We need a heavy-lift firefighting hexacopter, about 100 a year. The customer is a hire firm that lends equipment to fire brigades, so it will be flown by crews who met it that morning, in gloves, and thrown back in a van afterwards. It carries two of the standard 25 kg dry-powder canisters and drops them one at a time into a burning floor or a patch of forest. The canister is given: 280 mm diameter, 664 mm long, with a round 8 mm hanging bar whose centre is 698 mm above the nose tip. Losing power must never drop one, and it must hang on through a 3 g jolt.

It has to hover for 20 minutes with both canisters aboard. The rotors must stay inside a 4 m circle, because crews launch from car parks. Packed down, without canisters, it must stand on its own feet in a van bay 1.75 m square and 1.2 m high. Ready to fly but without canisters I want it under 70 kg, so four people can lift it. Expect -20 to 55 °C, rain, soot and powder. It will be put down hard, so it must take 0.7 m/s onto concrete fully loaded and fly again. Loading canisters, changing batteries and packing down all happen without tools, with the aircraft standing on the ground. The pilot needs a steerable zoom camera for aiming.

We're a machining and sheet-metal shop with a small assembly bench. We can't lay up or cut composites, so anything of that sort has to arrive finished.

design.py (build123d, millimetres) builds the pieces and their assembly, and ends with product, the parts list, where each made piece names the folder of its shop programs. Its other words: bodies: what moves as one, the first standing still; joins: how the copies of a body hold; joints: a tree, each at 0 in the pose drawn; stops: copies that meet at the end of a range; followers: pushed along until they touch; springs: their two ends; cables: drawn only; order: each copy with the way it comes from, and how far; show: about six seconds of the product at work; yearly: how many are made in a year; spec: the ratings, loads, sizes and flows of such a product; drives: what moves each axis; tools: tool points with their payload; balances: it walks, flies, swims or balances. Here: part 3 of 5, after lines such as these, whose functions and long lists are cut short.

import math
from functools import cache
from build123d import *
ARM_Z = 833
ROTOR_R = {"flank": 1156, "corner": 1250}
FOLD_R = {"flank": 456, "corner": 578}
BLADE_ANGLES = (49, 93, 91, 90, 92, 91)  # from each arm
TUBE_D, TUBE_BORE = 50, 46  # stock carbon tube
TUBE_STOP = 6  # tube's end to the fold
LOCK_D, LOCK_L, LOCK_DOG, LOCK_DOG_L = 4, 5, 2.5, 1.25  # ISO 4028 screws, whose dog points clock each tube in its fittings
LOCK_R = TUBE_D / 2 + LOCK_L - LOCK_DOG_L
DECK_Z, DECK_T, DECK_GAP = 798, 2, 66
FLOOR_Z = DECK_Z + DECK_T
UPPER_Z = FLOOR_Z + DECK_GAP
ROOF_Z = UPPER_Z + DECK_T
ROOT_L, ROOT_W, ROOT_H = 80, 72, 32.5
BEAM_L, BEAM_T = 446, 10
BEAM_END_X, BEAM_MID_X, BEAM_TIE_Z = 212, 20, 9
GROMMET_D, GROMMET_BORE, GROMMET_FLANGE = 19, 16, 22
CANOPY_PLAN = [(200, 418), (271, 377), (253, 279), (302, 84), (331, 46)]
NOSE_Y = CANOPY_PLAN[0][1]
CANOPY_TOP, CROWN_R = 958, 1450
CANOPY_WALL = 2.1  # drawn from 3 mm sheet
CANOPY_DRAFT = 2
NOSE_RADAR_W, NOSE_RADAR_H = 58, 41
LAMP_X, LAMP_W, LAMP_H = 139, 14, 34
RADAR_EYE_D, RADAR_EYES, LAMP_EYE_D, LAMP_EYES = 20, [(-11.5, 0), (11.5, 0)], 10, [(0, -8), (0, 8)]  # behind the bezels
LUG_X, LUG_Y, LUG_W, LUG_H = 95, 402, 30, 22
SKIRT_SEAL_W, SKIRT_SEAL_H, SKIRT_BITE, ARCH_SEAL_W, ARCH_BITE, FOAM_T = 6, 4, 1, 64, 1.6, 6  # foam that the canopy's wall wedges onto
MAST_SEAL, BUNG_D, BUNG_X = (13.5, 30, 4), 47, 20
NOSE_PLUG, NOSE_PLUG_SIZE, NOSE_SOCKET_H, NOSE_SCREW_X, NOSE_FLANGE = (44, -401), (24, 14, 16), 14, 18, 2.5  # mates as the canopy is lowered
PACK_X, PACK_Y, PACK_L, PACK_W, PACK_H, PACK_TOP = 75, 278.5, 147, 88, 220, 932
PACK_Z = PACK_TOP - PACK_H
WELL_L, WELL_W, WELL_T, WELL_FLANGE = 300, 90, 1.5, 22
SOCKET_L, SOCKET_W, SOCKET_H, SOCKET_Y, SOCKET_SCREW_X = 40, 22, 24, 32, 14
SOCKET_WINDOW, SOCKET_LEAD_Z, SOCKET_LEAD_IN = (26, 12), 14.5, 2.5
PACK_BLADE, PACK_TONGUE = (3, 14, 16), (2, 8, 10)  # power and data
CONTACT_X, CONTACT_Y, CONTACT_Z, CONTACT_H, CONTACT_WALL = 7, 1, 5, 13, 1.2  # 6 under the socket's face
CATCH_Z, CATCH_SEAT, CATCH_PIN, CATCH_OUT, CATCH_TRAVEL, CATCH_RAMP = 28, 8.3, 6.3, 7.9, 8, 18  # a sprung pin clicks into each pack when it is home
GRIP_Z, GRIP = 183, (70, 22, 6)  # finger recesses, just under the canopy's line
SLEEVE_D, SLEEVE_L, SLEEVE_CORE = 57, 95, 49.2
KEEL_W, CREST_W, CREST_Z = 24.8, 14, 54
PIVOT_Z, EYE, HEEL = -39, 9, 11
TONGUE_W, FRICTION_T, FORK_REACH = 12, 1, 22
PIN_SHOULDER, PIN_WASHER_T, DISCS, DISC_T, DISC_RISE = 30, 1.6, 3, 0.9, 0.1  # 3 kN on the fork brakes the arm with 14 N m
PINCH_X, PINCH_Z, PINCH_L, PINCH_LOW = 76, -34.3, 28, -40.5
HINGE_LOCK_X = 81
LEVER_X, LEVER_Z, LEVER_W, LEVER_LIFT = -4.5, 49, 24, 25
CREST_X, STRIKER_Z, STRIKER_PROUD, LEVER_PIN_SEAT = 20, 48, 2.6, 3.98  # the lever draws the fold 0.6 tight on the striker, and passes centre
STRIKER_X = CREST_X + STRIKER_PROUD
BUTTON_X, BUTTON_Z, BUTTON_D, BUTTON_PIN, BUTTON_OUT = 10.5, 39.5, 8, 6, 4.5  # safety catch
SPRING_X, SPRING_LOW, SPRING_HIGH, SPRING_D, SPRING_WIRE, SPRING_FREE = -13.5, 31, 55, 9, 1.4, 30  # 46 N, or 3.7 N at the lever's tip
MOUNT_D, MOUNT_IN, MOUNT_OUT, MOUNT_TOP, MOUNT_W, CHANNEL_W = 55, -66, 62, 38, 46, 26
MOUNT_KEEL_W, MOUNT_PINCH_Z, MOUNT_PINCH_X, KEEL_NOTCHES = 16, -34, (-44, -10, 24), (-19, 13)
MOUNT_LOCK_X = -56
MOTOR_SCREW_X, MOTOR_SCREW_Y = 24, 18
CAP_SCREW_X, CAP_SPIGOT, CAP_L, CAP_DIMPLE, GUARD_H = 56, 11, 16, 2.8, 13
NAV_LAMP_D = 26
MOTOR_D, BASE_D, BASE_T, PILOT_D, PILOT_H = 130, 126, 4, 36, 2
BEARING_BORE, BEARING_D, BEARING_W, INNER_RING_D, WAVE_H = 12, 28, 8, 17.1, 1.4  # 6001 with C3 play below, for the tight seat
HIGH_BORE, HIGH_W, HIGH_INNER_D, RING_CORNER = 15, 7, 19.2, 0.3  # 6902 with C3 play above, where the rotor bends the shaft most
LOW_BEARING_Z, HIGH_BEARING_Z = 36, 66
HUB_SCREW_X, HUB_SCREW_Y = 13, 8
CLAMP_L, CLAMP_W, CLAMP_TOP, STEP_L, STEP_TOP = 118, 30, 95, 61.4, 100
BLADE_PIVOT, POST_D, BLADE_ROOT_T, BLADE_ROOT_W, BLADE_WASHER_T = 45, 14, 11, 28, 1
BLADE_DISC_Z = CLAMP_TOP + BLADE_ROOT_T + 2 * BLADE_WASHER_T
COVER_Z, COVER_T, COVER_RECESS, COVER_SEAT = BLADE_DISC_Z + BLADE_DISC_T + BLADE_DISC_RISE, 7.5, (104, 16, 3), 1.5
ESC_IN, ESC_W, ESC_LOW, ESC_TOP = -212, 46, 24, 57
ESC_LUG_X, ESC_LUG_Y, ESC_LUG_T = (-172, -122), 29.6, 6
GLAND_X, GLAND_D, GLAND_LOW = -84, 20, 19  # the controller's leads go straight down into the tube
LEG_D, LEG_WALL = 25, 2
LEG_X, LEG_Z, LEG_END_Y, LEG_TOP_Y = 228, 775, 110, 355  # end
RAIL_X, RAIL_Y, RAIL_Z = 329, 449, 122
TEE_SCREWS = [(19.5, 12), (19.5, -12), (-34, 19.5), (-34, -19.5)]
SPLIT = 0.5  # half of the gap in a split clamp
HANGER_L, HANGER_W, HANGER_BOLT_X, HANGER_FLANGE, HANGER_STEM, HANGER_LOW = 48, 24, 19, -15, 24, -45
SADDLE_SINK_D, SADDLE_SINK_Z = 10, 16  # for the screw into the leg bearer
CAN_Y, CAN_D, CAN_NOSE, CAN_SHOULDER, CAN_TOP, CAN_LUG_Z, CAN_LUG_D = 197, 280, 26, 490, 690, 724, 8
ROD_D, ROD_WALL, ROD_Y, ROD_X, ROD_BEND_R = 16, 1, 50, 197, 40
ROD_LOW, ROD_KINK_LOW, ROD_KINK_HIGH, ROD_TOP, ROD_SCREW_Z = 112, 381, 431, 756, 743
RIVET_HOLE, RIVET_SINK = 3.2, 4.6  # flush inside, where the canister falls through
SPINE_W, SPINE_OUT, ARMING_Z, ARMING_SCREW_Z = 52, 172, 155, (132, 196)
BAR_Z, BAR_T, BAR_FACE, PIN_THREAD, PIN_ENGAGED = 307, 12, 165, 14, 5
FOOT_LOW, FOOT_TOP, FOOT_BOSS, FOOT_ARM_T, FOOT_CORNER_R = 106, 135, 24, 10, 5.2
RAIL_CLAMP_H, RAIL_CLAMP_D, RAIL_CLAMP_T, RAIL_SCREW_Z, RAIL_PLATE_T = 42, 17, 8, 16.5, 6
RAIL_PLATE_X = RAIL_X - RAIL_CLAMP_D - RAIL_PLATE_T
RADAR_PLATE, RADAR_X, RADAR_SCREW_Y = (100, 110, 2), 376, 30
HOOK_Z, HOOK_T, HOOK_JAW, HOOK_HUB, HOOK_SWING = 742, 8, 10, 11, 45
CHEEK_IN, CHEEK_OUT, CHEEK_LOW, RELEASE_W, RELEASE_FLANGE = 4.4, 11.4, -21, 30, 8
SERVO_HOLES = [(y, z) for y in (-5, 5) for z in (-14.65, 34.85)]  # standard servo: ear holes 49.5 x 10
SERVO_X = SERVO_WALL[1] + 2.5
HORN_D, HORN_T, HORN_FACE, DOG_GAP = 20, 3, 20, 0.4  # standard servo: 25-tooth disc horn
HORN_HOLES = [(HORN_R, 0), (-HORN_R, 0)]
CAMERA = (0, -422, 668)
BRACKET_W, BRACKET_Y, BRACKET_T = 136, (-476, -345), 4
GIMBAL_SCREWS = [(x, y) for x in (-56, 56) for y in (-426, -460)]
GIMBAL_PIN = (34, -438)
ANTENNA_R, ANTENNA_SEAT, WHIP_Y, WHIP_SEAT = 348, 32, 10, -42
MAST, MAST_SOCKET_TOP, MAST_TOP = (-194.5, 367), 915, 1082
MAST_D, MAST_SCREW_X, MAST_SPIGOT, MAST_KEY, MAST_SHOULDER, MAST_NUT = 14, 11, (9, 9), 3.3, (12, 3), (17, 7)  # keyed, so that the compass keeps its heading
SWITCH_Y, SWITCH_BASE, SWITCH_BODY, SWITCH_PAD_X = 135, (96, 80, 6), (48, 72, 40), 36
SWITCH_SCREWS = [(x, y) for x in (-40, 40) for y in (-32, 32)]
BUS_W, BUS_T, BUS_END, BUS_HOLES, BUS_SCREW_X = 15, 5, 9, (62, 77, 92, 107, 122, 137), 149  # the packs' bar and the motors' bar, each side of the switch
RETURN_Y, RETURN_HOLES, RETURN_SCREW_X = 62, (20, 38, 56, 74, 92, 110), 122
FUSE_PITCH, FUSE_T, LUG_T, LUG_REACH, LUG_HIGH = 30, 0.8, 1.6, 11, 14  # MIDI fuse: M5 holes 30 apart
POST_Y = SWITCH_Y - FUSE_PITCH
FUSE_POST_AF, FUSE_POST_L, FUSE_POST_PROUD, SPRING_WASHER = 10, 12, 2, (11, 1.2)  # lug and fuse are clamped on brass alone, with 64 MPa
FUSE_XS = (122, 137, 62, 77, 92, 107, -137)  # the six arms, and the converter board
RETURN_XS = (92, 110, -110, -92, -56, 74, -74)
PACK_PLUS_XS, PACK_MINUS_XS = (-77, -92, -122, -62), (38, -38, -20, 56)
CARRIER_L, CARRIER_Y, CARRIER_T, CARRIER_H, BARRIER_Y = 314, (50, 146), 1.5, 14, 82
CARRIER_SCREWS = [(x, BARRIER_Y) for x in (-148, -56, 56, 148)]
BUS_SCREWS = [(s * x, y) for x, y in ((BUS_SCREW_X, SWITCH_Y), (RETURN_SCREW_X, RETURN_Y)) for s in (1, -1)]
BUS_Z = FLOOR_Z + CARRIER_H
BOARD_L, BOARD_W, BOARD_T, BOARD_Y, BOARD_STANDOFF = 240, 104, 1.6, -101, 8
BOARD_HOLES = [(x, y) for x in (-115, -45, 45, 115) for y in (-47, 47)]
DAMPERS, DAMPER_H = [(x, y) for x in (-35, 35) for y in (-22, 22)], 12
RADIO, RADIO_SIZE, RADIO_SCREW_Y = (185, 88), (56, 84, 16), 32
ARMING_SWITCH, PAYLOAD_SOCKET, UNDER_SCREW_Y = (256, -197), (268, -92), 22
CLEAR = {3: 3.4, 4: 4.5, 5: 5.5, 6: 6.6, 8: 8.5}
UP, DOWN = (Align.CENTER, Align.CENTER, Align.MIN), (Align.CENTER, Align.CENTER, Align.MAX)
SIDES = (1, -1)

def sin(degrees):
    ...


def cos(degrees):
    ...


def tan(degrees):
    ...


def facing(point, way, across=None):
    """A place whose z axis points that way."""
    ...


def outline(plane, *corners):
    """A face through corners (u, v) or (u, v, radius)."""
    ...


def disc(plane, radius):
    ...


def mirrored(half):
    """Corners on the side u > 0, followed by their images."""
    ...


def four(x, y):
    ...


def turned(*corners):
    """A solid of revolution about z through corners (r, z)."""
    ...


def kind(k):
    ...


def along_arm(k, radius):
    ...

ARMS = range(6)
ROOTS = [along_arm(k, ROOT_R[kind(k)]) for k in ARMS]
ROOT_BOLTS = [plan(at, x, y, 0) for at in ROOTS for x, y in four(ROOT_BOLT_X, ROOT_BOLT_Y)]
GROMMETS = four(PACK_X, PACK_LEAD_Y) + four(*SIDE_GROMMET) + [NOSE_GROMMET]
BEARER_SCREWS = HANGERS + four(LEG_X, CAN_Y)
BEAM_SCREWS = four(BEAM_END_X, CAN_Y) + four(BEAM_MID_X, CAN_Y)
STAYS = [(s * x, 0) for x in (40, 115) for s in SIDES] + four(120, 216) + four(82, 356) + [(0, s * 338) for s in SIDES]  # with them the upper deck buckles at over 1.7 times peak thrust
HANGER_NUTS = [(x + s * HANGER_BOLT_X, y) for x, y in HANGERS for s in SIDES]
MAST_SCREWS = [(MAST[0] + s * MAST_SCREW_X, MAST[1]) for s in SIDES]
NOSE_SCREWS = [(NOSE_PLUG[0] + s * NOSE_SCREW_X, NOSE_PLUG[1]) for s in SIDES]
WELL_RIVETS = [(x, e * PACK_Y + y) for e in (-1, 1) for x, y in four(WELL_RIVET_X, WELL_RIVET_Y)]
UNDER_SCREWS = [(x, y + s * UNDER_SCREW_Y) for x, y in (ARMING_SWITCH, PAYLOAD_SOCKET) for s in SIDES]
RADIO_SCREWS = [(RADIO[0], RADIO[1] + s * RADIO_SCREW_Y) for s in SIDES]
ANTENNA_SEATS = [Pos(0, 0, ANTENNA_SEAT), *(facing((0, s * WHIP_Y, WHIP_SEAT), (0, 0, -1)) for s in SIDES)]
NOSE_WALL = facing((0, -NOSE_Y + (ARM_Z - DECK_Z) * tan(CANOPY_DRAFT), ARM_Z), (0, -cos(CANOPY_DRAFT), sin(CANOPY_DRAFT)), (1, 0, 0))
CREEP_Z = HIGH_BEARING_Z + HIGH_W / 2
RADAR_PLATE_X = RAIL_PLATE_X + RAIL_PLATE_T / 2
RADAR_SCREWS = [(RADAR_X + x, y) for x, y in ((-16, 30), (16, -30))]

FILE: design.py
def make_speed_controller():
    cover, fins = -100, ESC_IN + 64
    with BuildPart() as esc:
        body = [(ESC_W / 2, ESC_LOW), (ESC_W / 2, ESC_TOP - 4), (ESC_W / 2 - 3, ESC_TOP)]
        extrude(outline(Plane.YZ.offset(ESC_IN), *mirrored(body)), cover - ESC_IN - 2)
        chamfer(esc.edges().filter_by(Axis.Z).group_by(Axis.X)[0], 3)
        extrude(outline(Plane.YZ.offset(cover - 3), *mirrored([(20, ESC_LOW), (20, ESC_TOP - 3), (15, ESC_TOP + 3)])), MOUNT_IN - cover + 2)  # terminal cover
        with Locations((cover + 12, 0, ESC_TOP - 8)):
            Box(6, ESC_W, 20, align=UP, mode=Mode.SUBTRACT)
        with Locations(*[(x, y, ESC_TOP) for x in range(ESC_IN + 5, fins, 8) for y in (-15, -5, 5, 15)]):
            Box(3, 7.5, 9, align=UP)
        extrude(outline(Plane.YZ.offset(fins + 3), *mirrored([(19, ESC_TOP), (16, ESC_TOP + 7)])), 33)
        with Locations(*[(ESC_IN + 5, s * 16, ESC_TOP) for s in SIDES]):
            Cylinder(3.5, 10, align=UP)  # posts that guard the fins
        with Locations(*[(cover + 24, s * 17, ESC_TOP - 10) for s in SIDES]):  # the terminal cover's screws, sunk in its edges
            Cylinder(3.6, 20, align=UP, mode=Mode.SUBTRACT)
            Cylinder(2.7, 2, align=UP)
        with Locations(*[(x, 0, ESC_LOW) for x in ESC_LUG_X]):
            Box(14, 2 * ESC_LUG_Y + 8, ESC_LUG_T, align=UP)
            with Locations(*[(0, s * ESC_LUG_Y) for s in SIDES]):
                Hole(CLEAR[3] / 2, 10)
        extrude(disc(Plane.YZ, TUBE_D / 2), ESC_IN, mode=Mode.SUBTRACT)
        with Locations((GLAND_X, 0, GLAND_LOW)):  # the potted leads' gland, bedded in sealant
            add(turned((0, 0), (GLAND_D / 2 - 1, 0), (GLAND_D / 2 - 0.1, 1), (GLAND_D / 2 - 0.1, 8), (0, 8)))
    return esc.part


def make_navigation_lamp():
    r = NAV_LAMP_D / 2
    with BuildPart() as lamp:
        add(turned((0, 5), (r, 5), (r, CAP_L + 1), (r - 3, CAP_L + 1), (r - 3, CAP_L), (r - 5, CAP_L + 1.5), (0, CAP_L + 2)))
    return lamp.part


def make_battery_pack():
    """On the well's floor; its plug is in the lower edge at +y."""
    with BuildPart() as pack:
        with BuildSketch():
            RectangleRounded(PACK_L, PACK_W, 3)
        extrude(amount=PACK_H)
        chamfer(pack.edges().group_by(Axis.Z)[0], 2)
        chamfer(pack.edges().group_by(Axis.Z)[-1], 0.8)
        with Locations((0, SOCKET_Y + 2, 0)):
            Box(SOCKET_L + 0.6, SOCKET_W + 4.6, SOCKET_H, align=UP, mode=Mode.SUBTRACT)
        with Locations(*[(s * CONTACT_X, SOCKET_Y + CONTACT_Y, SOCKET_H) for s in SIDES]):  # plus is the blade at +x
            Box(*PACK_BLADE, align=DOWN)
        with Locations((0, SOCKET_Y + CONTACT_Y, SOCKET_H)):
            Box(*PACK_TONGUE, align=DOWN)
        for s in SIDES:  # at each end a ramp and a hole for the catch, on each side a grip
            end = s * PACK_L / 2
            extrude(outline(Plane.XZ, (end, 0), (end - s * (CATCH_OUT - 1), 0), (end, CATCH_RAMP)), CATCH_PIN / 2 + 1, both=True, mode=Mode.SUBTRACT)
            with Locations(facing((end, 0, CATCH_Z), (s, 0, 0))):
                Hole(CATCH_PIN / 2 + 0.2, CATCH_OUT)
            with BuildSketch(Plane.XZ.offset(s * PACK_W / 2)):
                with Locations((0, GRIP_Z)):
                    RectangleRounded(*GRIP[:2], 8)
            extrude(amount=-s * GRIP[2], mode=Mode.SUBTRACT)
    return pack.part


def make_pack_catch():
    """Flared over the inside of the well's end wall, whose outer face is z = 0."""
    bore, shank, lip = CATCH_PIN / 2 + 0.05, CATCH_SEAT / 2 - 0.05, -WELL_T - 0.5
    with BuildPart() as body:
        add(turned((bore, lip), (4.8, lip), (4.8, -WELL_T), (shank, -WELL_T), (shank, 0), (5.2, 0), (5.2, 9), (bore, 9)))
    return body.part


def make_pack_catch_pin():
    tip = -WELL_T - CATCH_OUT
    with BuildPart() as pin:
        add(turned((0, tip), (CATCH_PIN / 2, tip, 1.5), (CATCH_PIN / 2, 9), (5.2, 9), (5.2, 13), (6.5, 14), (6.5, 17, 1), (0, 17)))
    return pin.part


def boxed(length, width, height, radius, holes=(), d=3, depth=8):
    """A plain housing on z = 0, with tapped holes in its underside."""
    with BuildPart() as box:
        with BuildSketch():
            RectangleRounded(length, width, radius)
        extrude(amount=height)
        chamfer(box.edges().group_by(Axis.Z)[-1], min(radius / 2, 1.5))
        if holes:
            with Locations(*holes):
                Cylinder(d / 2, depth, align=UP, mode=Mode.SUBTRACT)
    return box.part


CONTACT = (PACK_BLADE[0] + 2 * CONTACT_WALL, PACK_BLADE[1] + 2 * CONTACT_WALL, CONTACT_H)


def make_battery_socket():
    with BuildPart() as socket:
        with BuildSketch():
            RectangleRounded(SOCKET_L, SOCKET_W, 3)
        extrude(amount=SOCKET_H)
        chamfer(socket.edges().group_by(Axis.Z)[-1], SOCKET_LEAD_IN)
        with Locations(*[(s * SOCKET_SCREW_X, 0) for s in SIDES]):
            Cylinder(1.5, 8, align=UP, mode=Mode.SUBTRACT)
        with Locations(*[(s * CONTACT_X, CONTACT_Y, CONTACT_Z) for s in SIDES]):
            Box(*CONTACT, align=UP, mode=Mode.SUBTRACT)
        for x, (thick, wide, long) in ((CONTACT_X, PACK_BLADE), (-CONTACT_X, PACK_BLADE), (0, PACK_TONGUE)):
            with Locations((x, CONTACT_Y, SOCKET_H)):
                Box(thick + 0.6, wide + 0.6, long + 1, align=DOWN, mode=Mode.SUBTRACT)
        with Locations(*[facing((s * CONTACT_X, CONTACT_Y + CONTACT[1] / 2, SOCKET_LEAD_Z), (0, 1, 0)) for s in SIDES]):
            Cylinder(3.5, SOCKET_W, align=UP, mode=Mode.SUBTRACT)  # for the leads
    return socket.part


def make_battery_contact():
    with BuildPart() as sleeve:
        Box(*CONTACT, align=UP)
        with Locations((0, 0, 2)):
            Box(*PACK_BLADE, align=UP, mode=Mode.SUBTRACT)
    return sleeve.part


def make_main_switch():
    """Its base plate is screwed to the lower deck, which takes its 14 W in hover with a rise of 9 K."""
    with BuildPart() as switch:
        add(boxed(*SWITCH_BASE, 3))
        add(boxed(*SWITCH_BODY, 3))
        add(boxed(SWITCH_BASE[0] - 4, 26, CARRIER_H, 2))
        with Locations(*SWITCH_SCREWS):
            Hole(2, SWITCH_BASE[2])
        with Locations(*[(s * SWITCH_PAD_X, 0, CARRIER_H) for s in SIDES]):
            Hole(4, 12)
    return switch.part


def make_fuse():
    """Along y, about its middle."""
    with BuildPart() as fuse:
        with BuildSketch():
            RectangleRounded(12, FUSE_PITCH + 11, 2)
            with Locations(*[(0, s * FUSE_PITCH / 2) for s in SIDES]):
                Circle(CLEAR[5] / 2, mode=Mode.SUBTRACT)
        extrude(amount=FUSE_T)
        add(boxed(12, 16, 8, 1))
    return fuse.part


def make_fuse_post():
    with BuildPart() as post:
        with BuildSketch():
            RegularPolygon(FUSE_POST_AF / 2, 6, major_radius=False, rotation=30)
            Circle(2.5, mode=Mode.SUBTRACT)
        extrude(amount=-FUSE_POST_L)
    return post.part


def make_cable_lug(barrel):
    """About its screw; the crimped barrel stands upright at -y."""
    with BuildPart() as lug:
        with BuildSketch():
            with Locations((0, -LUG_REACH / 2)):
                SlotCenterToCenter(LUG_REACH, 10, rotation=90)
            Circle(CLEAR[5] / 2, mode=Mode.SUBTRACT)
        extrude(amount=LUG_T)
        with Locations((0, -LUG_REACH)):
            Cylinder(barrel / 2, LUG_HIGH, align=UP)
    return lug.part


def make_latch_button():
    """Its face on z = 0."""
    r = BUTTON_D / 2
    with BuildPart() as body:
        add(turned((0, -CREST_W), (r - 0.4, -CREST_W), (r, 0.8 - CREST_W), (r, 0), (BUTTON_PIN / 2 + 0.03, 0), (BUTTON_PIN / 2 + 0.03, 1 - CREST_W), (0, 1 - CREST_W)))
    return body.part


def make_latch_button_pin():
    with BuildPart() as pin:
        add(turned((0, -4), (BUTTON_PIN / 2, -4), (BUTTON_PIN / 2, BUTTON_OUT, 2.5), (0, BUTTON_OUT)))
    return pin.part


def make_safety_pin():
    """Its shoulder on z = 0, its ball behind the far cheek."""
    grip = 2 * CHEEK_OUT + 0.2
    with BuildPart() as pin:
        add(turned((0, -grip - 5), (1.8, -grip - 5), (2.5, -grip - 4.3), (2.5, -grip - 1.8), (2.9, -grip - 1), (2.5, -grip), (2.5, 0), (4, 0), (4, 2), (2.5, 2), (2.5, 10), (0, 10)))
        with Locations(Location((0, 0, 15), (90, 0, 0))):
            Torus(7.5, 0.75)
    return pin.part


def make_flight_controller():
    with BuildPart() as unit:
        add(boxed(92, 62, 18, 5, DAMPERS))
        with Locations((0, 0, 18)):
            add(boxed(40, 40, 16, 4))  # the three inertial units
    return unit.part


def make_damper():
    with BuildPart() as damper:
        add(turned((1.5, 0), (5, 0), (5, 2), (3.8, DAMPER_H / 2), (5, DAMPER_H - 2), (5, DAMPER_H), (1.5, DAMPER_H), (1.5, DAMPER_H + 6), (0, DAMPER_H + 6), (0, 5.5), (1.5, 5.5)))
    return damper.part


def make_radio():
    with BuildPart() as radio:
        add(boxed(*RADIO_SIZE, 4, [(0, s * RADIO_SCREW_Y) for s in SIDES]))
        with Locations(*[(0, y, RADIO_SIZE[2]) for y in range(-30, 31, 10)]):
            Box(44, 2, 5, align=UP)
    return radio.part


def nose_unit(width, height, depth, d, eyes):
    """A bezel on z = 0 and two barrels behind it."""
    with BuildPart() as unit:
        with BuildSketch():
            RectangleRounded(width, height, 4.5)
        extrude(amount=1.5)
        with Locations(*eyes):
            Cylinder(d / 2, depth, align=DOWN)
    return unit.part


def make_obstacle_radar():
    with BuildPart() as radar:
        add(nose_unit(NOSE_RADAR_W, NOSE_RADAR_H, 20, RADAR_EYE_D, RADAR_EYES))
        with BuildSketch(Plane.XY.offset(1.5)):
            with Locations(*RADAR_EYES):
                RectangleRounded(20, 29, 2)
        extrude(amount=-1, mode=Mode.SUBTRACT)
    return radar.part


def make_nose_lamp():
    with BuildPart() as lamp:
        add(nose_unit(LAMP_W, LAMP_H, 14, LAMP_EYE_D, LAMP_EYES))
        with Locations(*[(x, y, 1.5) for x, y in LAMP_EYES]):
            Cone(2, 4.5, 3, align=DOWN, mode=Mode.SUBTRACT)
    return lamp.part


def make_nose_socket():
    length, width, _ = NOSE_PLUG_SIZE
    with BuildPart() as socket:
        with BuildSketch():
            SlotCenterToCenter(2 * NOSE_SCREW_X, 9)
            with Locations(*[(s * NOSE_SCREW_X, 0) for s in SIDES]):
                Circle(CLEAR[3] / 2, mode=Mode.SUBTRACT)
        extrude(amount=NOSE_FLANGE)
        add(boxed(length, width, NOSE_SOCKET_H, 3))
        with Locations(*[(s * 8, 0, NOSE_SOCKET_H) for s in SIDES]):
            CounterSinkHole(1.7, 2.8, 10, 90)
    return socket.part


def make_nose_plug():
    """On the socket's face, with two guide pins; its back is bonded to the canopy's nose."""
    length, width, high = NOSE_PLUG_SIZE
    wall = lambda z: (FLOOR_Z + NOSE_SOCKET_H + z - DECK_Z) * tan(CANOPY_DRAFT) + CANOPY_WALL + 0.1 - NOSE_Y - NOSE_PLUG[1]
    with BuildPart() as plug:
        add(boxed(length, width, high, 3))
        extrude(outline(Plane.YZ, (wall(0), 0), (0, 0), (0, high - 2), (wall(high + 10) + 2, high - 2), (wall(high + 10) + 2, high + 10), (wall(high + 10), high + 10)), length / 2 - 3, both=True)
        with Locations(*[(s * 8, 0) for s in SIDES]):
            add(turned((0, -9), (0.5, -9), (1.5, -6), (1.5, 0), (0, 0)))
    return plug.part


def make_terrain_radar():
    return boxed(52, 80, 32, 2, [(x - RADAR_X, -y) for x, y in RADAR_SCREWS])


def make_arming_unit():
    """On the spine's face: z outward, y up from the box's middle."""
    low, high = (z - ARMING_Z for z in ARMING_SCREW_Z)
    with BuildPart() as unit:
        extrude(outline(Plane.XY, *mirrored([(15, high + 6, 4), (15, low - 5, 3)])), 3)
        extrude(outline(Plane.XY, *mirrored([(18, 34, 3), (18, 10)])), 22)
        extrude(outline(Plane.XY, *mirrored([(12, 15), (14, 8), (23, 8), (23, -11)])), 62)
        with Locations(facing((-23, -2, 12), (-1, 0, 0))):
            add(turned((0, 0), (7, 0), (7, 8), (5, 9), (4, 14), (0, 14)))  # the lead's M12 plug
        with Locations((0, low), (0, high)):
            Hole(CLEAR[3] / 2, 4)
    return unit.part

def make_arming_switch():
    """Hangs from z = 0: a lever switch under a wire guard."""
    with BuildPart() as switch:
        with Locations(Rot(180, 0, 0)):
            add(boxed(24, 62, 34, 3, [(0, s * UNDER_SCREW_Y) for s in SIDES], 4))
        extrude(outline(Plane.YZ, (-22, -30), (-22, -58, 4), (-8, -72, 4), (20, -52, 4), (20, -30)), 9, both=True)
        with BuildSketch(Plane.YZ):
            Polygon((-14, -58), (-6, -64), (12, -51), (2, -44), align=None)
        extrude(amount=10, both=True, mode=Mode.SUBTRACT)
        with BuildLine() as guard:
            FilletPolyline((6, -16, -62), (14, -16, -62), (14, 30, -68), (14, 58, -66), (6, 58, -66), radius=5)
        sweep(disc(Plane((6, -16, -62), z_dir=(1, 0, 0)), 2.5), guard.wire())
    return switch.part


def make_payload_socket():
    with BuildPart() as socket:
        with Locations(Rot(180, 0, 0)):
            add(boxed(32, 66, 34, 3, [(0, s * UNDER_SCREW_Y) for s in SIDES], 4))
        with Locations((0, -15, -34), (0, 15, -34)):
            add(turned((0, 1), (11, 1), (11, -26, 2), (6, -32), (6, -42, 2), (0, -42)))  # capped sockets
    return socket.part


def make_rtk_antenna():
    with BuildPart() as antenna:
        add(turned((0, -6), (3, -6), (3, 0), (14.5, 0), (14, 20), (13, 21), (11.5, 76, 2), (0, 76)))
    return antenna.part


def make_whip_antenna():
    with BuildPart() as antenna:
        add(turned((0, -7), (3, -7), (3, 0), (6.5, 0), (6.5, 18), (4.5, 22), (4.5, 34), (6.5, 38), (6, 120), (2.5, 165), (2, 215, 1.5), (0, 215)))
    return antenna.part


def keyed(play):
    """The mast's plug, below z = 0, with the flat that sets its heading."""
    d, depth = MAST_SPIGOT
    with BuildPart() as spigot:
        Cylinder(d / 2 + play, depth + 10 * play, align=DOWN)
        with Locations((0, -MAST_KEY - play - d / 2, 0)):
            Box(2 * d, d, 2 * depth, align=DOWN, mode=Mode.SUBTRACT)
    return spigot.part


def make_mast_socket():
    high, r = MAST_SOCKET_TOP - ROOF_Z, MAST_D / 2
    with BuildPart() as socket:
        add(turned((0, 0), (r, 0), (r, high - 0.6), (r - 0.6, high), (0, high)))
        with BuildSketch():
            SlotCenterToCenter(2 * MAST_SCREW_X, 8)
            with Locations(*[(s * MAST_SCREW_X, 0) for s in SIDES]):
                Circle(1.5, mode=Mode.SUBTRACT)
        extrude(amount=6)
        with Locations((0, 0, high)):
            add(keyed(0.03), mode=Mode.SUBTRACT)
    return socket.part


def make_mast_nut():
    """Captive on the mast, whose shoulder it draws onto the socket."""
    (d, long), over = MAST_NUT, MAST_SHOULDER[1]
    with BuildPart() as nut:
        add(turned((MAST_D / 2, -long), (d / 2, -long), (d / 2, over + 1), (d / 2 - 1.5, over + 2.5), (5.1, over + 2.5), (5.1, over), (MAST_D / 2, over)))
    return nut.part


def make_gnss_mast():
    top, (shoulder, over) = MAST_TOP - MAST_SOCKET_TOP, MAST_SHOULDER
    with BuildPart() as mast:
        add(keyed(0))
        add(turned((0, 0), (shoulder / 2, 0), (shoulder / 2, over), (5, over), (5, 14), (4, 16), (4, top - 30), (7, top - 28), (7, top - 22), (0, top - 22)))
        with BuildSketch(Plane.XY.offset(top - 22)):
            RectangleRounded(58, 58, 20)
        extrude(amount=18)
        fillet(mast.edges().group_by(Axis.Z)[-1], 6)
        chamfer(mast.edges().filter_by_position(Axis.Z, top - 22, top - 22).filter_by(lambda e: (e @ 0.5 - Vector(0, 0, top - 22)).length > 20), 6)
    return mast.part


def make_ring_pin(thread, nose):
    """A spring index plunger, M8, with a pull ring; its thread points to -z."""
    with BuildPart() as pin:
        add(turned((0, -nose), (2, -nose), (2.5, 0.5 - nose), (2.5, -thread), (4, -thread), (4, 0), (7.5, 0), (7.5, 7), (5, 10), (5, 22), (3, 24), (3, 30), (0, 30)))
        with Locations(Location((0, -7, 37), (0, 90, 0))):
            Torus(12.2, 0.9)
    return pin.part


def make_canister():
    r, neck = CAN_D / 2, 42
    with BuildPart() as canister:
        with BuildSketch(Plane.XZ):
            with BuildLine():
                RadiusArc((0, CAN_NOSE), (r, CAN_NOSE + r), -r)
                Polyline((r, CAN_NOSE + r), (r, 448), (r - 3, 452), (r - 3, 455), (r, 462), (r, CAN_SHOULDER), (r - 5, CAN_SHOULDER + 12), (neck, 604), (0, 604), (0, CAN_NOSE))
            make_face()
        revolve(axis=Axis.Z)
    return canister.part


def make_canister_tail():
    r, neck, bar = CAN_D / 2 - 8, 42, CAN_LUG_D / 2
    with BuildPart() as tail:
        add(turned((0, 604), (neck, 604), (neck, 640), (neck + 3, 640), (neck + 3, 665), (neck - 4, 665), (neck - 4, CAN_TOP), (0, CAN_TOP)))
        for angle in (45, 135, 225, 315):
            plane = Plane.XZ.rotated((0, 0, angle))
            extrude(outline(plane, (30, CAN_TOP - 2), (r, CAN_TOP - 2), (r, 506), (r - 3, 510), (neck + 12, 614), (30, 614)), 1.5, both=True)
            with Locations(plane.location * Pos(62, 628)):
                Hole(4.5, 2)
        with BuildLine() as lug:
            FilletPolyline((-14, 0, CAN_TOP - 1), (-14, 0, CAN_LUG_Z), (14, 0, CAN_LUG_Z), (14, 0, CAN_TOP - 1), radius=5)
        sweep(disc(Plane((-14, 0, CAN_TOP - 1)), bar), lug.wire())
    return tail.part


GIMBAL_TOP = DECK_Z - BRACKET_T - CAMERA[2]


def make_gimbal_base():
    """About the camera's middle: damper plates and the pan motor's stator."""
    with BuildPart() as base:
        with Locations(Location((0, -4, GIMBAL_TOP), (180, 0, 0))):
            add(boxed(124, 88, 6, 4))
        with Locations(*[(x, y - CAMERA[1], GIMBAL_TOP) for x, y in GIMBAL_SCREWS]):
            Hole(1.5, 6)
        with Locations((GIMBAL_PIN[0], GIMBAL_PIN[1] - CAMERA[1], GIMBAL_TOP)):
            Hole(2.6, 5)
        with Locations(*[(x, y, 94) for x, y in four(45, 22)]):
            add(turned((0, -3), (6, -3), (6, 4), (9.5, 9, 4), (9.5, 21, 4), (6, GIMBAL_TOP - 99), (0, GIMBAL_TOP - 99)))
        with Locations((0, 0, 93)):
            add(boxed(112, 64, 3, 9))
        add(turned((0, 72), (22, 72), (22, 84), (30, 86), (30, 94), (0, 94)))
    return base.part


def make_gimbal_pan():
    with BuildPart() as pan:
        add(turned((0, 52), (19, 52, 3), (19, 72), (0, 72)))
        extrude(outline(Plane.YZ, (10, 68), (40, 64, 10), (82, 30, 10), (82, 0), (72, 0), (72, 25, 6), (36, 55, 6), (10, 57)), 9, both=True)
        with Locations(facing((0, 62, 0), (0, 1, 0))):
            add(turned((0, 0), (20, 0), (20, 22, 3), (0, 22)))
    return pan.part


def make_gimbal_roll():
    with BuildPart() as roll:
        with Locations(facing((0, 50, 0), (0, 1, 0))):
            Cylinder(19, 12, align=UP)
        extrude(outline(Plane.XY, (0, 59), (62, 59, 34), (62, 0), (53, 0), (53, 51, 26), (0, 51)), 10, both=True)
        with Locations(facing((44, 0, 0), (1, 0, 0))):
            add(turned((0, 0), (22, 0), (22, 10), (19, 12), (18, 24, 4), (0, 24)))
    return roll.part


def make_camera():
    with BuildPart() as camera:
        Sphere(41)
        with Locations(facing((0, 0, 0), (1, 0, 0))):
            add(turned((0, 0), (33, 0), (31, 32), (25, 36), (24, 44), (0, 44)))
        with Locations(facing((0, -41, 0), (0, -1, 0))):
            add(turned((0, 2), (24, 2), (21, -8), (17, -11), (0, -9)), mode=Mode.SUBTRACT)
    return camera.part


def make_servo():
    """A standard servo: the ears' underside on z = 0, the output on z."""
    with BuildPart() as case:
        with BuildSketch(Plane.XY.offset(-26.7)):
            with Locations((-10.1, 0)):
                RectangleRounded(40.4, 20, 1)
        extrude(amount=36.7)
        with BuildSketch():
            with Locations((-10.1, 0)):
                RectangleRounded(54.5, 20, 1.6)
            with Locations(*[(-z, y) for y, z in SERVO_HOLES]):
                Circle(2.2, mode=Mode.SUBTRACT)
        extrude(amount=2.5)
        with Locations((0, 0, 10)):
            Cylinder(6.5, 1.6, align=UP)
        with Locations((0, 0, 11.6)):
            Hole(3, 2)
    return case.part


def make_servo_output():
    """The spline with its disc horn."""
    face = SERVO_X - HORN_FACE
    with BuildPart() as output:
        add(turned((0, 9.6), (2.95, 9.6), (2.95, 12), (4.5, 12), (4.5, face - HORN_T), (HORN_D / 2, face - HORN_T), (HORN_D / 2, face), (0, face)))
        with Locations(*[(x, y, face) for x, y in HORN_HOLES]):
            Hole(1.5, HORN_T)
    return output.part


def make_proximity_switch():
    with BuildPart() as switch:
        add(turned((0, -6.9), (2.5, -6.9), (2.5, 0), (4, 0), (4, 2.5), (2.5, 2.5), (2.5, 18), (0, 18)))
    return switch.part


# ---------------------------------------------------------------- standard parts


def make_ring(bore, outside, width):
    """Washers and plain bushes."""
    with BuildPart() as ring:
        Cylinder(outside / 2, width, align=UP)
        Hole(bore / 2)
    return ring.part


def make_outer_ring(bore, width):
    r, corner = BEARING_D / 2, RING_CORNER
    with BuildPart() as ring:
        add(turned((bore / 2, 0), (r - corner, 0), (r, corner), (r, width - corner), (r - corner, width), (bore / 2, width)))
    return ring.part


def make_upper_inner_ring():
    r, corner = HIGH_BORE / 2, RING_CORNER
    with BuildPart() as ring:
        add(turned((HIGH_INNER_D / 2, 0), (r + corner, 0), (r, corner), (r, HIGH_W - corner), (r + corner, HIGH_W), (HIGH_INNER_D / 2, HIGH_W)))
    return ring.part


def make_hinge_bush():
    with BuildPart() as bush:
        add(turned((4.01, -TONGUE_W), (4.8, -TONGUE_W), (5, 0.6 - TONGUE_W), (5, 0), (4.01, 0)))
    return bush.part


def make_disc_spring(outside, bore, thickness, rise):
    """As it is pressed: a quarter of its cone's free height is left."""
    with BuildPart() as spring:
        add(turned((outside / 2, 0), (outside / 2, thickness), (bore / 2, thickness + rise), (bore / 2, rise)))
    return spring.part


def make_o_ring(bore, cord):
    with BuildPart() as ring:
        Torus((bore + cord) / 2, cord / 2)
    return ring.part


def make_wave_washer():
    wave = (WAVE_H - 0.3) / 2
    rim = lambda r: Edge.make_spline([(r * cos(a), r * sin(a), wave + wave * cos(3 * a)) for a in range(0, 360, 10)], periodic=True)
    with BuildPart() as washer:
        extrude(Face.make_surface_from_curves(rim(11.5), rim(13.8)), amount=0.3, dir=(0, 0, 1))
    return washer.part


def make_grommet():
    r, bore, flange = GROMMET_D / 2, GROMMET_BORE / 2, GROMMET_FLANGE / 2
    with BuildPart() as grommet:
        add(turned((bore, 1.5, 0.6), (flange, 1.5, 0.6), (flange, 0), (r, 0), (r, -DECK_T), (r + 0.5, -DECK_T), (r - 0.4, -7), (bore, -7)))
        with PolarLocations(r, 6):
            Box(4, 2, 8, align=DOWN, mode=Mode.SUBTRACT)
    return grommet.part


def make_edge_guard():
    """Lines the fold's bore, where the leads bend over its edge."""
    r = SLEEVE_CORE / 2 - 0.05
    with BuildPart() as guard:
        add(turned((r, 0), (r, 5), (r - 2.5, 5, 2), (r - 2.5, 0, 2)))
    return guard.part


def make_tube_plug():
    r = LEG_D / 2 - LEG_WALL
    ribs = [corner for z in (-3, -6, -9) for corner in ((r - 1.2, z + 1), (r + 0.04, z + 1), (r + 0.04, z + 0.5), (r - 1.2, z - 1))]
    with BuildPart() as plug:
        add(turned((0, 3), (LEG_D / 2, 3, 1.5), (LEG_D / 2, 0), (r - 1.2, 0), *ribs, (r - 2.5, -10), (r - 2.5, 1), (0, 1)))
    return plug.part


def shank(d, length):
    return [(0, -length), (0.38 * d, -length), (d / 2, 0.12 * d - length), (d / 2, 0)]


def socketed(corners, top, across, depth):
    with BuildPart() as screw:
        add(turned(*corners))
        with BuildSketch(Plane.XY.offset(top)):
            RegularPolygon(across / 2, 6, major_radius=False)
        extrude(amount=-depth, mode=Mode.SUBTRACT)
    return screw.part


def make_cap_screw(d, length):
    head, key = {3: (5.5, 2.5), 4: (7, 3), 5: (8.5, 4)}[d]
    return socketed([*shank(d, length), (head / 2, 0), (head / 2, 0.9 * d), (0.45 * head, d), (0, d)], d, key, 0.55 * d)


def make_button_screw(d, length):
    head, key = {3: (5.7, 2), 4: (7.6, 2.5), 5: (9.5, 3), 6: (10.5, 4), 8: (14, 5)}[d]
    return socketed([*shank(d, length), (head / 2, 0), (head / 2, 0.08 * d), (0.42 * head, 0.33 * d), (0.6 * key, 0.55 * d), (0, 0.55 * d)], 0.55 * d, key, 0.33 * d)


def make_set_screw(d, length):
    return socketed([*shank(d, length), (0, 0)], 0, d / 2, 0.39 * length)


def make_lock_screw():
    shoulder = LOCK_DOG_L - LOCK_L
    return socketed([(0, -LOCK_L), (LOCK_DOG / 2, -LOCK_L), (LOCK_DOG / 2, shoulder), (LOCK_D / 2, shoulder + 0.4), (LOCK_D / 2, 0), (0, 0)], 0, 2, 1.5)


def make_sunk_screw(d, length):
    head = 0.62 * d
    return socketed([*shank(d, length)[:-1], (d / 2, -head), (1.12 * d, 0), (0, 0)], 0, 2.5, 1.5)


def make_shoulder_screw(d, length):
    thread, long, neck, neck_l, head, high, key = {4: (3, 6, 2.2, 1, 7, 3, 2), 8: (6, 11, 4.6, 2.6, 13, 5.5, 4)}[d]
    top, r = length + high, d / 2 - 0.01
    tip = [*shank(thread, long)[:-1], (thread / 2, -neck_l), (neck / 2, -neck_l), (neck / 2, 0)]
    return socketed([*tip, (r, 0), (r, length), (head / 2, length), (head / 2, top - 0.5), (head / 2 - 0.5, top), (0, top)], top, key, 0.6 * high)


def make_terminal_screw():
    """With its captive conical washer, pressed flat, on z = 0."""
    d, thick = SPRING_WASHER
    with BuildPart() as screw:
        add(make_ring(4, d, thick))
        with Locations((0, 0, thick)):
            add(make_cap_screw(5, 12))
    return screw.part


def make_tapping_screw(length):
    with BuildPart() as screw:
        add(turned((0, -length), (0.3, -length), (1.45, 2.3 - length), (1.45, 0), (2.75, 0), (2.75, 1.4), (1.8, 2.4), (0, 2.4)))
        with Locations((0, 0, 2.4), Location((0, 0, 2.4), (0, 0, 90))):
            Box(3, 0.6, 2.4, mode=Mode.SUBTRACT)
    return screw.part


def make_lock_nut(d):
    across, body, high = {3: (5.5, 2.4, 4), 5: (8, 4.7, 6.2), 6: (10, 5.2, 7)}[d]
    with BuildPart() as nut:
        with BuildSketch():
            RegularPolygon(across / 2, 6, major_radius=False)
        extrude(amount=body)
        add(turned((0, body), (0.47 * across, body), (0.4 * across, high), (0, high)))
        Hole(d / 2)
    return nut.part


def make_rivet(d, grip):
    with BuildPart() as rivet:
        r, h = 0.875 * d, 0.6 * d
        add(turned((0, h), (0.6 * r, 0.72 * h), (r, 0), (d / 2, 0), (d / 2, -grip), (r, -grip), (0.6 * r, -grip - 0.72 * h), (0, -grip - h)))
    return rivet.part


def make_flush_rivet(grip):
    """Its countersunk head at z = -grip, its shop head on z = 0."""
    r, head = RIVET_HOLE / 2 - 0.05, RIVET_SINK / 2 - 0.05
    with BuildPart() as rivet:
        add(turned((0, 1.2), (2.2, 1.2, 0.6), (2.2, 0), (r, 0), (r, head - r - grip), (head, -grip), (0, -grip)))
    return rivet.part


def make_dowel(d, length):
    with BuildPart() as pin:
        add(turned((0, 0), (0.4 * d, 0), (d / 2, 0.1 * d), (d / 2, length - 0.1 * d), (0.4 * d, length), (0, length)))
    return pin.part


def make_insert(d):
    with BuildPart() as insert:
        Cylinder(d / 2 + 0.5, 6, align=DOWN)
        Hole(d / 2)
    return insert.part


# ---------------------------------------------------------------- where everything sits

# Every screw that ends in metal without a lock nut takes medium thread lock.
X, Y, Z = Vector(1, 0, 0), Vector(0, 1, 0), Vector(0, 0, 1)
HERE, HALF_TURN, UPSIDE_DOWN = Location(), Rot(0, 0, 180), Rot(180, 0, 0)


def each(frames, *places):
    return [frame * place for frame in frames for place in places or [HERE]]


def on_top(points, z):
    return [Pos(x, y, z) for x, y in points]


def from_below(points, z):
    return [Pos(x, y, z) * UPSIDE_DOWN for x, y in points]


def outward(x, y, z):
    """A place whose z axis points along x, with its y axis up."""
    return facing((x, y, z), X, Y)


FLANKS, CORNERS = ([k for k in ARMS if kind(k) == of] for of in ("flank", "corner"))
FOLDS = [along_arm(k, FOLD_R[kind(k)]) for k in ARMS]
HEADS = [along_arm(k, ROTOR_R[kind(k)]) for k in ARMS]
ROTORS = [HEADS[k] * Rot(0, 0, BLADE_ANGLES[k]) for k in ARMS]
PIVOTS = [Pos(BLADE_PIVOT, 0, 0), HALF_TURN * Pos(BLADE_PIVOT, 0, 0)]
ANTENNAS = [along_arm(k, ANTENNA_R) for k in FLANKS]
WELLS = each([HERE, HALF_TURN], Pos(0, -PACK_Y, PACK_Z))
BAYS = each(WELLS, *[Pos(s * PACK_X, 0, 0) for s in SIDES])
RELEASES = each([HERE, HALF_TURN], Pos(0, -CAN_Y, HOOK_Z))
HOOKS = each(RELEASES, outward(0, 0, 0))
STATIONS = [Pos(0, -CAN_Y, 0), Pos(0, CAN_Y, 0)]
RACKS = each(STATIONS, HERE, HALF_TURN)
RODS = each(RACKS, *[Pos(0, s * ROD_Y, 0) for s in SIDES])
TEES = each([HERE, HALF_TURN], Pos(RAIL_X, 0, RAIL_Z))
LUGS = each([HERE, HALF_TURN], *[Pos(s * LUG_X, LUG_Y, FLOOR_Z) for s in SIDES])
BOARD = Pos(0, BOARD_Y, DECK_Z + BOARD_STANDOFF)
RADAR_Z = RAIL_Z + RAIL_CLAMP_H / 2
BUS_TOP = BUS_Z + BUS_T
FUSED_LUGS = on_top([(x, POST_Y) for x in FUSE_XS], BUS_TOP + FUSE_T)
RETURN_LUGS = on_top([(x, RETURN_Y) for x in RETURN_XS], BUS_TOP)
PLUS_LUGS = on_top([(x, SWITCH_Y) for x in PACK_PLUS_XS], BUS_TOP)
MINUS_LUGS = on_top([(x, RETURN_Y) for x in PACK_MINUS_XS], BUS_TOP)
BLADE_ROOTS = each(ROTORS, *PIVOTS)
PIN_HEAD = KEEL_W / 2 + PIN_WASHER_T + DISCS * DISC_T + DISC_RISE
BUTTONS = each(FOLDS, facing((BUTTON_X, CREST_W / 2, BUTTON_Z), Y))
CATCHES = each(WELLS, *[facing((s * (WELL_L / 2 + WELL_T), 0, CATCH_Z), X * s) for s in SIDES])
BEARERS = each(RACKS, Pos(LEG_X, 0, ARM_Z))
WALL_R = {"flank": CANOPY_PLAN[-1][0], "corner": CANOPY_PLAN[0][0] * cos(60) + NOSE_Y * sin(60)}
ARCH_SEAL_IN = (ARM_Z - DECK_Z) * tan(CANOPY_DRAFT) + CANOPY_WALL + FOAM_T - ARCH_BITE
ARCHES = [along_arm(k, WALL_R[kind(k)] - ARCH_SEAL_IN) * Rot(0, -CANOPY_DRAFT, 0) * outward(0, 0, 0) for k in ARMS]
MAST_UP = Vector(*MAST, math.sqrt((CROWN_R - CANOPY_WALL - MAST_SEAL[2] / 2) ** 2 - math.hypot(*MAST) ** 2))  # from the crown's centre to the middle of the seal

AT = {
    "Lower deck": [Pos(0, 0, DECK_Z)],
    "Upper deck": [Pos(0, 0, UPPER_Z)],
    "Payload beam": each(STATIONS, Pos(0, 0, ARM_Z)),
    "Leg bearer": BEARERS,
    "Bearer screw": each(BEARERS, *[outward(BEAM_T / 2, 0, s * BEAM_TIE_Z) for s in SIDES]),
    "Deck standoff": on_top(STAYS, FLOOR_Z),
    "Upper deck screw": on_top(BEAM_SCREWS + BEARER_SCREWS + STAYS, ROOF_Z),
    "Lower deck screw": from_below(four(BEAM_END_X, CAN_Y) + four(LEG_X, CAN_Y) + STAYS, DECK_Z),
    "Root clamp": each(ROOTS, UPSIDE_DOWN, HERE),
    "Root lock screw": each(ROOTS, facing((0, 0, -LOCK_R), -Z)),
    "Root bolt": from_below(ROOT_BOLTS, DECK_Z),
    "Root nut": on_top(ROOT_BOLTS, ROOF_Z),
    "Grommet": on_top(GROMMETS, FLOOR_Z),
    "Canopy": [HERE],
    "Canopy lug": LUGS,
    "Lug insert": each(LUGS, UPSIDE_DOWN),
    "Canopy screw": each(LUGS, Pos(0, 0, -DECK_T) * UPSIDE_DOWN),
    "Obstacle radar": [NOSE_WALL],
    "Nose lamp": each([NOSE_WALL], *[Pos(s * LAMP_X, 0, 0) for s in SIDES]),
    "Nose socket": on_top([NOSE_PLUG], FLOOR_Z),
    "Nose socket screw": on_top(NOSE_SCREWS, FLOOR_Z + NOSE_FLANGE),
    "Nose plug": on_top([NOSE_PLUG], FLOOR_Z + NOSE_SOCKET_H),
    "Skirt seal": [Pos(0, 0, FLOOR_Z)],
    "Flank arch seal": [ARCHES[FLANKS[0]], ARCHES[FLANKS[1]] * Location((0, 0, FOAM_T), (0, 180, 0))],
    "Corner arch seal": [ARCHES[k] for k in CORNERS],
    "Stub bung": each(ROOTS, outward(BUNG_X, 0, 0)),
    "Mast seal": [facing(MAST_UP + Z * (CANOPY_TOP - CROWN_R), MAST_UP) * Pos(0, 0, -MAST_SEAL[2] / 2)],
    "Battery well": WELLS,
    "Well rivet": on_top(WELL_RIVETS, FLOOR_Z),
    "Battery socket": each(BAYS, Pos(0, SOCKET_Y, 0)),
    "Battery contact": each(BAYS, *[Pos(s * CONTACT_X, SOCKET_Y + CONTACT_Y, CONTACT_Z) for s in SIDES]),
    "Socket screw": each(BAYS, *from_below([(s * SOCKET_SCREW_X, SOCKET_Y) for s in SIDES], -WELL_T)),
    "Battery pack": BAYS,
    "Pack catch": CATCHES,
    "Pack catch pin": CATCHES,
    "Pack liner": WELLS,
    "Liner seal": WELLS,
    "Busbar carrier": [Pos(0, 0, FLOOR_Z)],
    "Carrier screw": from_below(CARRIER_SCREWS, DECK_Z),
    "Fuse post": on_top([(x, POST_Y) for x in FUSE_XS], BUS_TOP),
    "Main switch": [Pos(0, SWITCH_Y, FLOOR_Z)],
    "Switch base screw": from_below([(x, SWITCH_Y + y) for x, y in SWITCH_SCREWS], DECK_Z),
    "Busbar": each([Pos(0, SWITCH_Y, BUS_Z)], HERE, HALF_TURN),  # the motors' plus and the packs' plus
    "Return bar": [Pos(0, RETURN_Y, BUS_Z)],
    "Busbar screw": on_top(BUS_SCREWS, BUS_TOP),
    "Main switch screw": on_top([(s * SWITCH_PAD_X, SWITCH_Y) for s in SIDES], BUS_TOP),
    "Arm fuse": on_top([(x, POST_Y + FUSE_PITCH / 2) for x in FUSE_XS[:-1]], BUS_TOP),
    "Board fuse": [Pos(FUSE_XS[-1], POST_Y + FUSE_PITCH / 2, BUS_TOP)],
    "Arm lug": FUSED_LUGS + RETURN_LUGS,
    "Pack lug": PLUS_LUGS + MINUS_LUGS,
    "Terminal screw": each(FUSED_LUGS + RETURN_LUGS + PLUS_LUGS + MINUS_LUGS, Pos(0, 0, LUG_T)) + each(FUSED_LUGS, Pos(0, FUSE_PITCH, 0)),
    "Board standoff": each([BOARD], *on_top(BOARD_HOLES, -BOARD_STANDOFF)),
    "Converter board": [BOARD],
    "Board screw": each([BOARD], *on_top(BOARD_HOLES, BOARD_T)),
    "Damper": on_top(DAMPERS, ROOF_Z),
    "Damper screw": from_below(DAMPERS, UPPER_Z),
    "Flight controller": [Pos(0, 0, ROOF_Z + DAMPER_H)],
    "Radio": [Pos(*RADIO, ROOF_Z)],
    "Radio screw": from_below(RADIO_SCREWS, UPPER_Z),
    "Mast socket": [Pos(*MAST, ROOF_Z)],
    "Mast screw": from_below(MAST_SCREWS, UPPER_Z),
    "GNSS mast": [Pos(*MAST, MAST_SOCKET_TOP)],
    "Mast nut": [Pos(*MAST, MAST_SOCKET_TOP)],
    "Arming switch": [Pos(*ARMING_SWITCH, DECK_Z)],
    "Payload socket": [Pos(*PAYLOAD_SOCKET, DECK_Z)],
    "Switch box screw": on_top(UNDER_SCREWS, FLOOR_Z),
    # arms
    "Flank stub": [ROOTS[k] * Pos(-ROOT_L / 2, 0, 0) for k in FLANKS],
    "Corner stub": [ROOTS[k] * Pos(-ROOT_L / 2, 0, 0) for k in CORNERS],
    "Flank tube": [FOLDS[k] * Pos(TUBE_STOP, 0, 0) for k in FLANKS],
    "Corner tube": [FOLDS[k] * Pos(TUBE_STOP, 0, 0) for k in CORNERS],
    "Inner hinge": FOLDS,
    "Outer hinge": FOLDS,
    "Inner pinch screw": each(FOLDS, facing((-PINCH_X, KEEL_W / 2, PINCH_Z), Y)),
    "Outer pinch screw": each(FOLDS, facing((PINCH_X, KEEL_W / 2, PINCH_Z), Y)),
    "Inner lock screw": each(FOLDS, *[facing((-HINGE_LOCK_X, s * LOCK_R, 0), Y * s) for s in SIDES]),
    "Outer lock screw": each(FOLDS, *[facing((HINGE_LOCK_X, s * LOCK_R, 0), Y * s) for s in SIDES]),
    "Hinge bush": each(FOLDS, facing((0, TONGUE_W / 2, PIVOT_Z), Y)),
    "Hinge friction washer": each(FOLDS, *[facing((0, s * TONGUE_W / 2, PIVOT_Z), Y * s) for s in SIDES]),
    "Hinge thrust washer": each(FOLDS, *[facing((0, s * KEEL_W / 2, PIVOT_Z), Y * s) for s in SIDES]),
    "Hinge spring": each(FOLDS, *[facing((0, KEEL_W / 2 + PIN_WASHER_T + i * DISC_T, PIVOT_Z), Y) for i in range(DISCS)]),
    "Hinge pin": each(FOLDS, facing((0, PIN_HEAD - PIN_SHOULDER, PIVOT_Z), Y)),
    "Hinge washer": each(FOLDS, facing((0, -KEEL_W / 2 - PIN_WASHER_T, PIVOT_Z), -Y)),
    "Hinge nut": each(FOLDS, facing((0, -KEEL_W / 2 - 2 * PIN_WASHER_T, PIVOT_Z), -Y)),  # drawn up until a level arm sinks with 7 N under its motor
    "Inner edge guard": each(FOLDS, facing((-0.4, 0, 0), -X)),
    "Outer edge guard": each(FOLDS, facing((0.4, 0, 0), X)),
    "Latch lever": FOLDS,
    "Lever pin": each(FOLDS, facing((LEVER_X, -LEVER_W / 2, LEVER_Z), Y)),
    "Latch spring": each(FOLDS, Pos(SPRING_X, 0, SPRING_LOW)),
    "Striker": each(FOLDS, facing((STRIKER_X - 16, 0, STRIKER_Z), -X)),
    "Latch button": BUTTONS,
    "Latch button pin": BUTTONS,
    "Antenna clamp": ANTENNAS,
    "Antenna clamp screw": each(ANTENNAS, Pos(0, -TUBE_D / 2 - 7, 8)),
    "Antenna insert": each(ANTENNAS, *ANTENNA_SEATS),
    "RTK antenna": each(ANTENNAS, ANTENNA_SEATS[0]),
    "Whip antenna": each(ANTENNAS, *ANTENNA_SEATS[1:]),
    # rotor heads
    "Motor mount": HEADS,
    "Mount pinch screw": each(HEADS, *[facing((x, MOUNT_KEEL_W / 2, MOUNT_PINCH_Z), Y) for x in MOUNT_PINCH_X]),
    "Mount lock screw": each(HEADS, facing((MOUNT_LOCK_X, LOCK_R, 0), Y)),
    "End cap": each(HEADS, outward(MOUNT_OUT, 0, 0)),
    "Navigation lamp": each(HEADS, outward(MOUNT_OUT, 0, 0)),
    "Cap set screw": each(HEADS, *[facing((CAP_SCREW_X, s * (TUBE_D / 2 + 2.35), 0), Y * s) for s in SIDES]),
    "Controller saddle": HEADS,
    "Speed controller": HEADS,
    "Saddle screw": each(HEADS, *on_top([(x, s * ESC_LUG_Y) for x in ESC_LUG_X for s in SIDES], ESC_LOW + ESC_LUG_T)),
    "Motor base": HEADS,
    "Motor screw": each(HEADS, *on_top(four(MOTOR_SCREW_X, MOTOR_SCREW_Y), MOUNT_TOP + BASE_T)),
    "Stator": HEADS,
    "Stator windings": HEADS,
    "Bearing outer ring": each(HEADS, Pos(0, 0, LOW_BEARING_Z)),
    "Bearing inner ring": each(HEADS, Pos(0, 0, LOW_BEARING_Z)),
    "Upper bearing outer ring": each(HEADS, Pos(0, 0, HIGH_BEARING_Z)),
    "Upper bearing inner ring": each(HEADS, Pos(0, 0, HIGH_BEARING_Z)),
    "Wave washer": each(HEADS, Pos(0, 0, HIGH_BEARING_Z - WAVE_H)),
    "Bearing O-ring": each(HEADS, Pos(0, 0, CREEP_Z)),
    "Motor shaft": ROTORS,
    "Thrust washer": each(ROTORS, Pos(0, 0, LOW_BEARING_Z) * UPSIDE_DOWN),
    "Shaft screw": each(ROTORS, Pos(0, 0, LOW_BEARING_Z - 1) * UPSIDE_DOWN),
    "Motor bell": ROTORS,
    "Magnet ring": ROTORS,
    "Blade clamp": ROTORS,
    "Hub screw": each(ROTORS, *on_top(four(HUB_SCREW_X, HUB_SCREW_Y), CLAMP_TOP)),
    "Anticlockwise blade": each(ROTORS[0::2], *PIVOTS),  # the hands alternate all round, so that the torques cancel
    "Clockwise blade": each(ROTORS[1::2], *PIVOTS),
    "Lower blade washer": each(BLADE_ROOTS, Pos(0, 0, CLAMP_TOP)),
    "Upper blade washer": each(BLADE_ROOTS, Pos(0, 0, BLADE_DISC_Z - BLADE_WASHER_T)),
    "Blade spring": each(BLADE_ROOTS, Pos(0, 0, BLADE_DISC_Z)),
    "Clamp cover": ROTORS,
    "Blade bolt": each(BLADE_ROOTS, Pos(0, 0, COVER_Z + COVER_T - COVER_RECESS[2])),  # tightened to 8 N m
    # landing gear and rack
    "Landing frame": [HERE, HALF_TURN],
    "Tube plug": each([HERE, HALF_TURN], *[facing((LEG_X, s * LEG_END_Y, LEG_Z), Y * -s) for s in SIDES]),
    "Leg saddle": each(RODS, Pos(LEG_X, 0, LEG_Z)),
    "Leg saddle screw": each(RODS, *from_below([(LEG_X, 0)], LEG_Z + SADDLE_SINK_Z)),
    "Rod hanger": each(RODS, Pos(LEG_X, 0, LEG_Z)),
    "Hanger bolt": each(RODS, *from_below([(LEG_X + s * HANGER_BOLT_X, 0) for s in SIDES], LEG_Z + HANGER_FLANGE)),
    "Hanger nut": on_top(HANGER_NUTS, FLOOR_Z),
    "Guide rod": RODS,
    "Rod screw": each(RODS, outward(LEG_X + HANGER_STEM / 2, 0, ROD_SCREW_Z)),
    "Cross bar": each(RACKS, Pos(0, 0, BAR_Z)),
    "Bar set screw": each(RODS, outward(ROD_X + ROD_D / 2 + 4, 0, BAR_Z)),
    "Sleeve pin": each(RACKS, outward(BAR_FACE, 0, BAR_Z)),
    "Rod foot": RACKS,
    "Tie rod": each(RODS, outward(ROD_X + FOOT_BOSS / 2, 0, RAIL_Z)),
    "Tie screw": each(RODS, facing((ROD_X - FOOT_BOSS / 2, 0, RAIL_Z), -X)),
    "Rail plate": each(RACKS, outward(RAIL_PLATE_X, 0, RAIL_Z)),
    "Rail plate screw": each(RODS, outward(RAIL_PLATE_X + RAIL_PLATE_T, 0, RAIL_Z)),
    "Rail clamp": each(RODS, *[facing((RAIL_X, 0, RAIL_Z), Y * s, X * -s) for s in SIDES]),

    "Rail clamp screw": each(RODS, *[outward(RAIL_X + RAIL_CLAMP_D, 0, RAIL_Z + s * RAIL_SCREW_Z) for s in SIDES]),
    "Cross tube": [Pos(0, 0, RAIL_Z)],
    "Tee half": each(TEES, UPSIDE_DOWN, HERE),
    "Tee screw": each(TEES, *on_top(TEE_SCREWS, SPLIT + 5)),
    "Tee nut": each(TEES, *from_below(TEE_SCREWS, -SPLIT - 5)),
    "Radar plate": [RACKS[0] * Pos(0, 0, RADAR_Z)],
    "Radar plate screw": each(RACKS[:1], *on_top([(RADAR_PLATE_X, s * RADAR_SCREW_Y) for s in SIDES], RADAR_Z + RADAR_PLATE[2])),
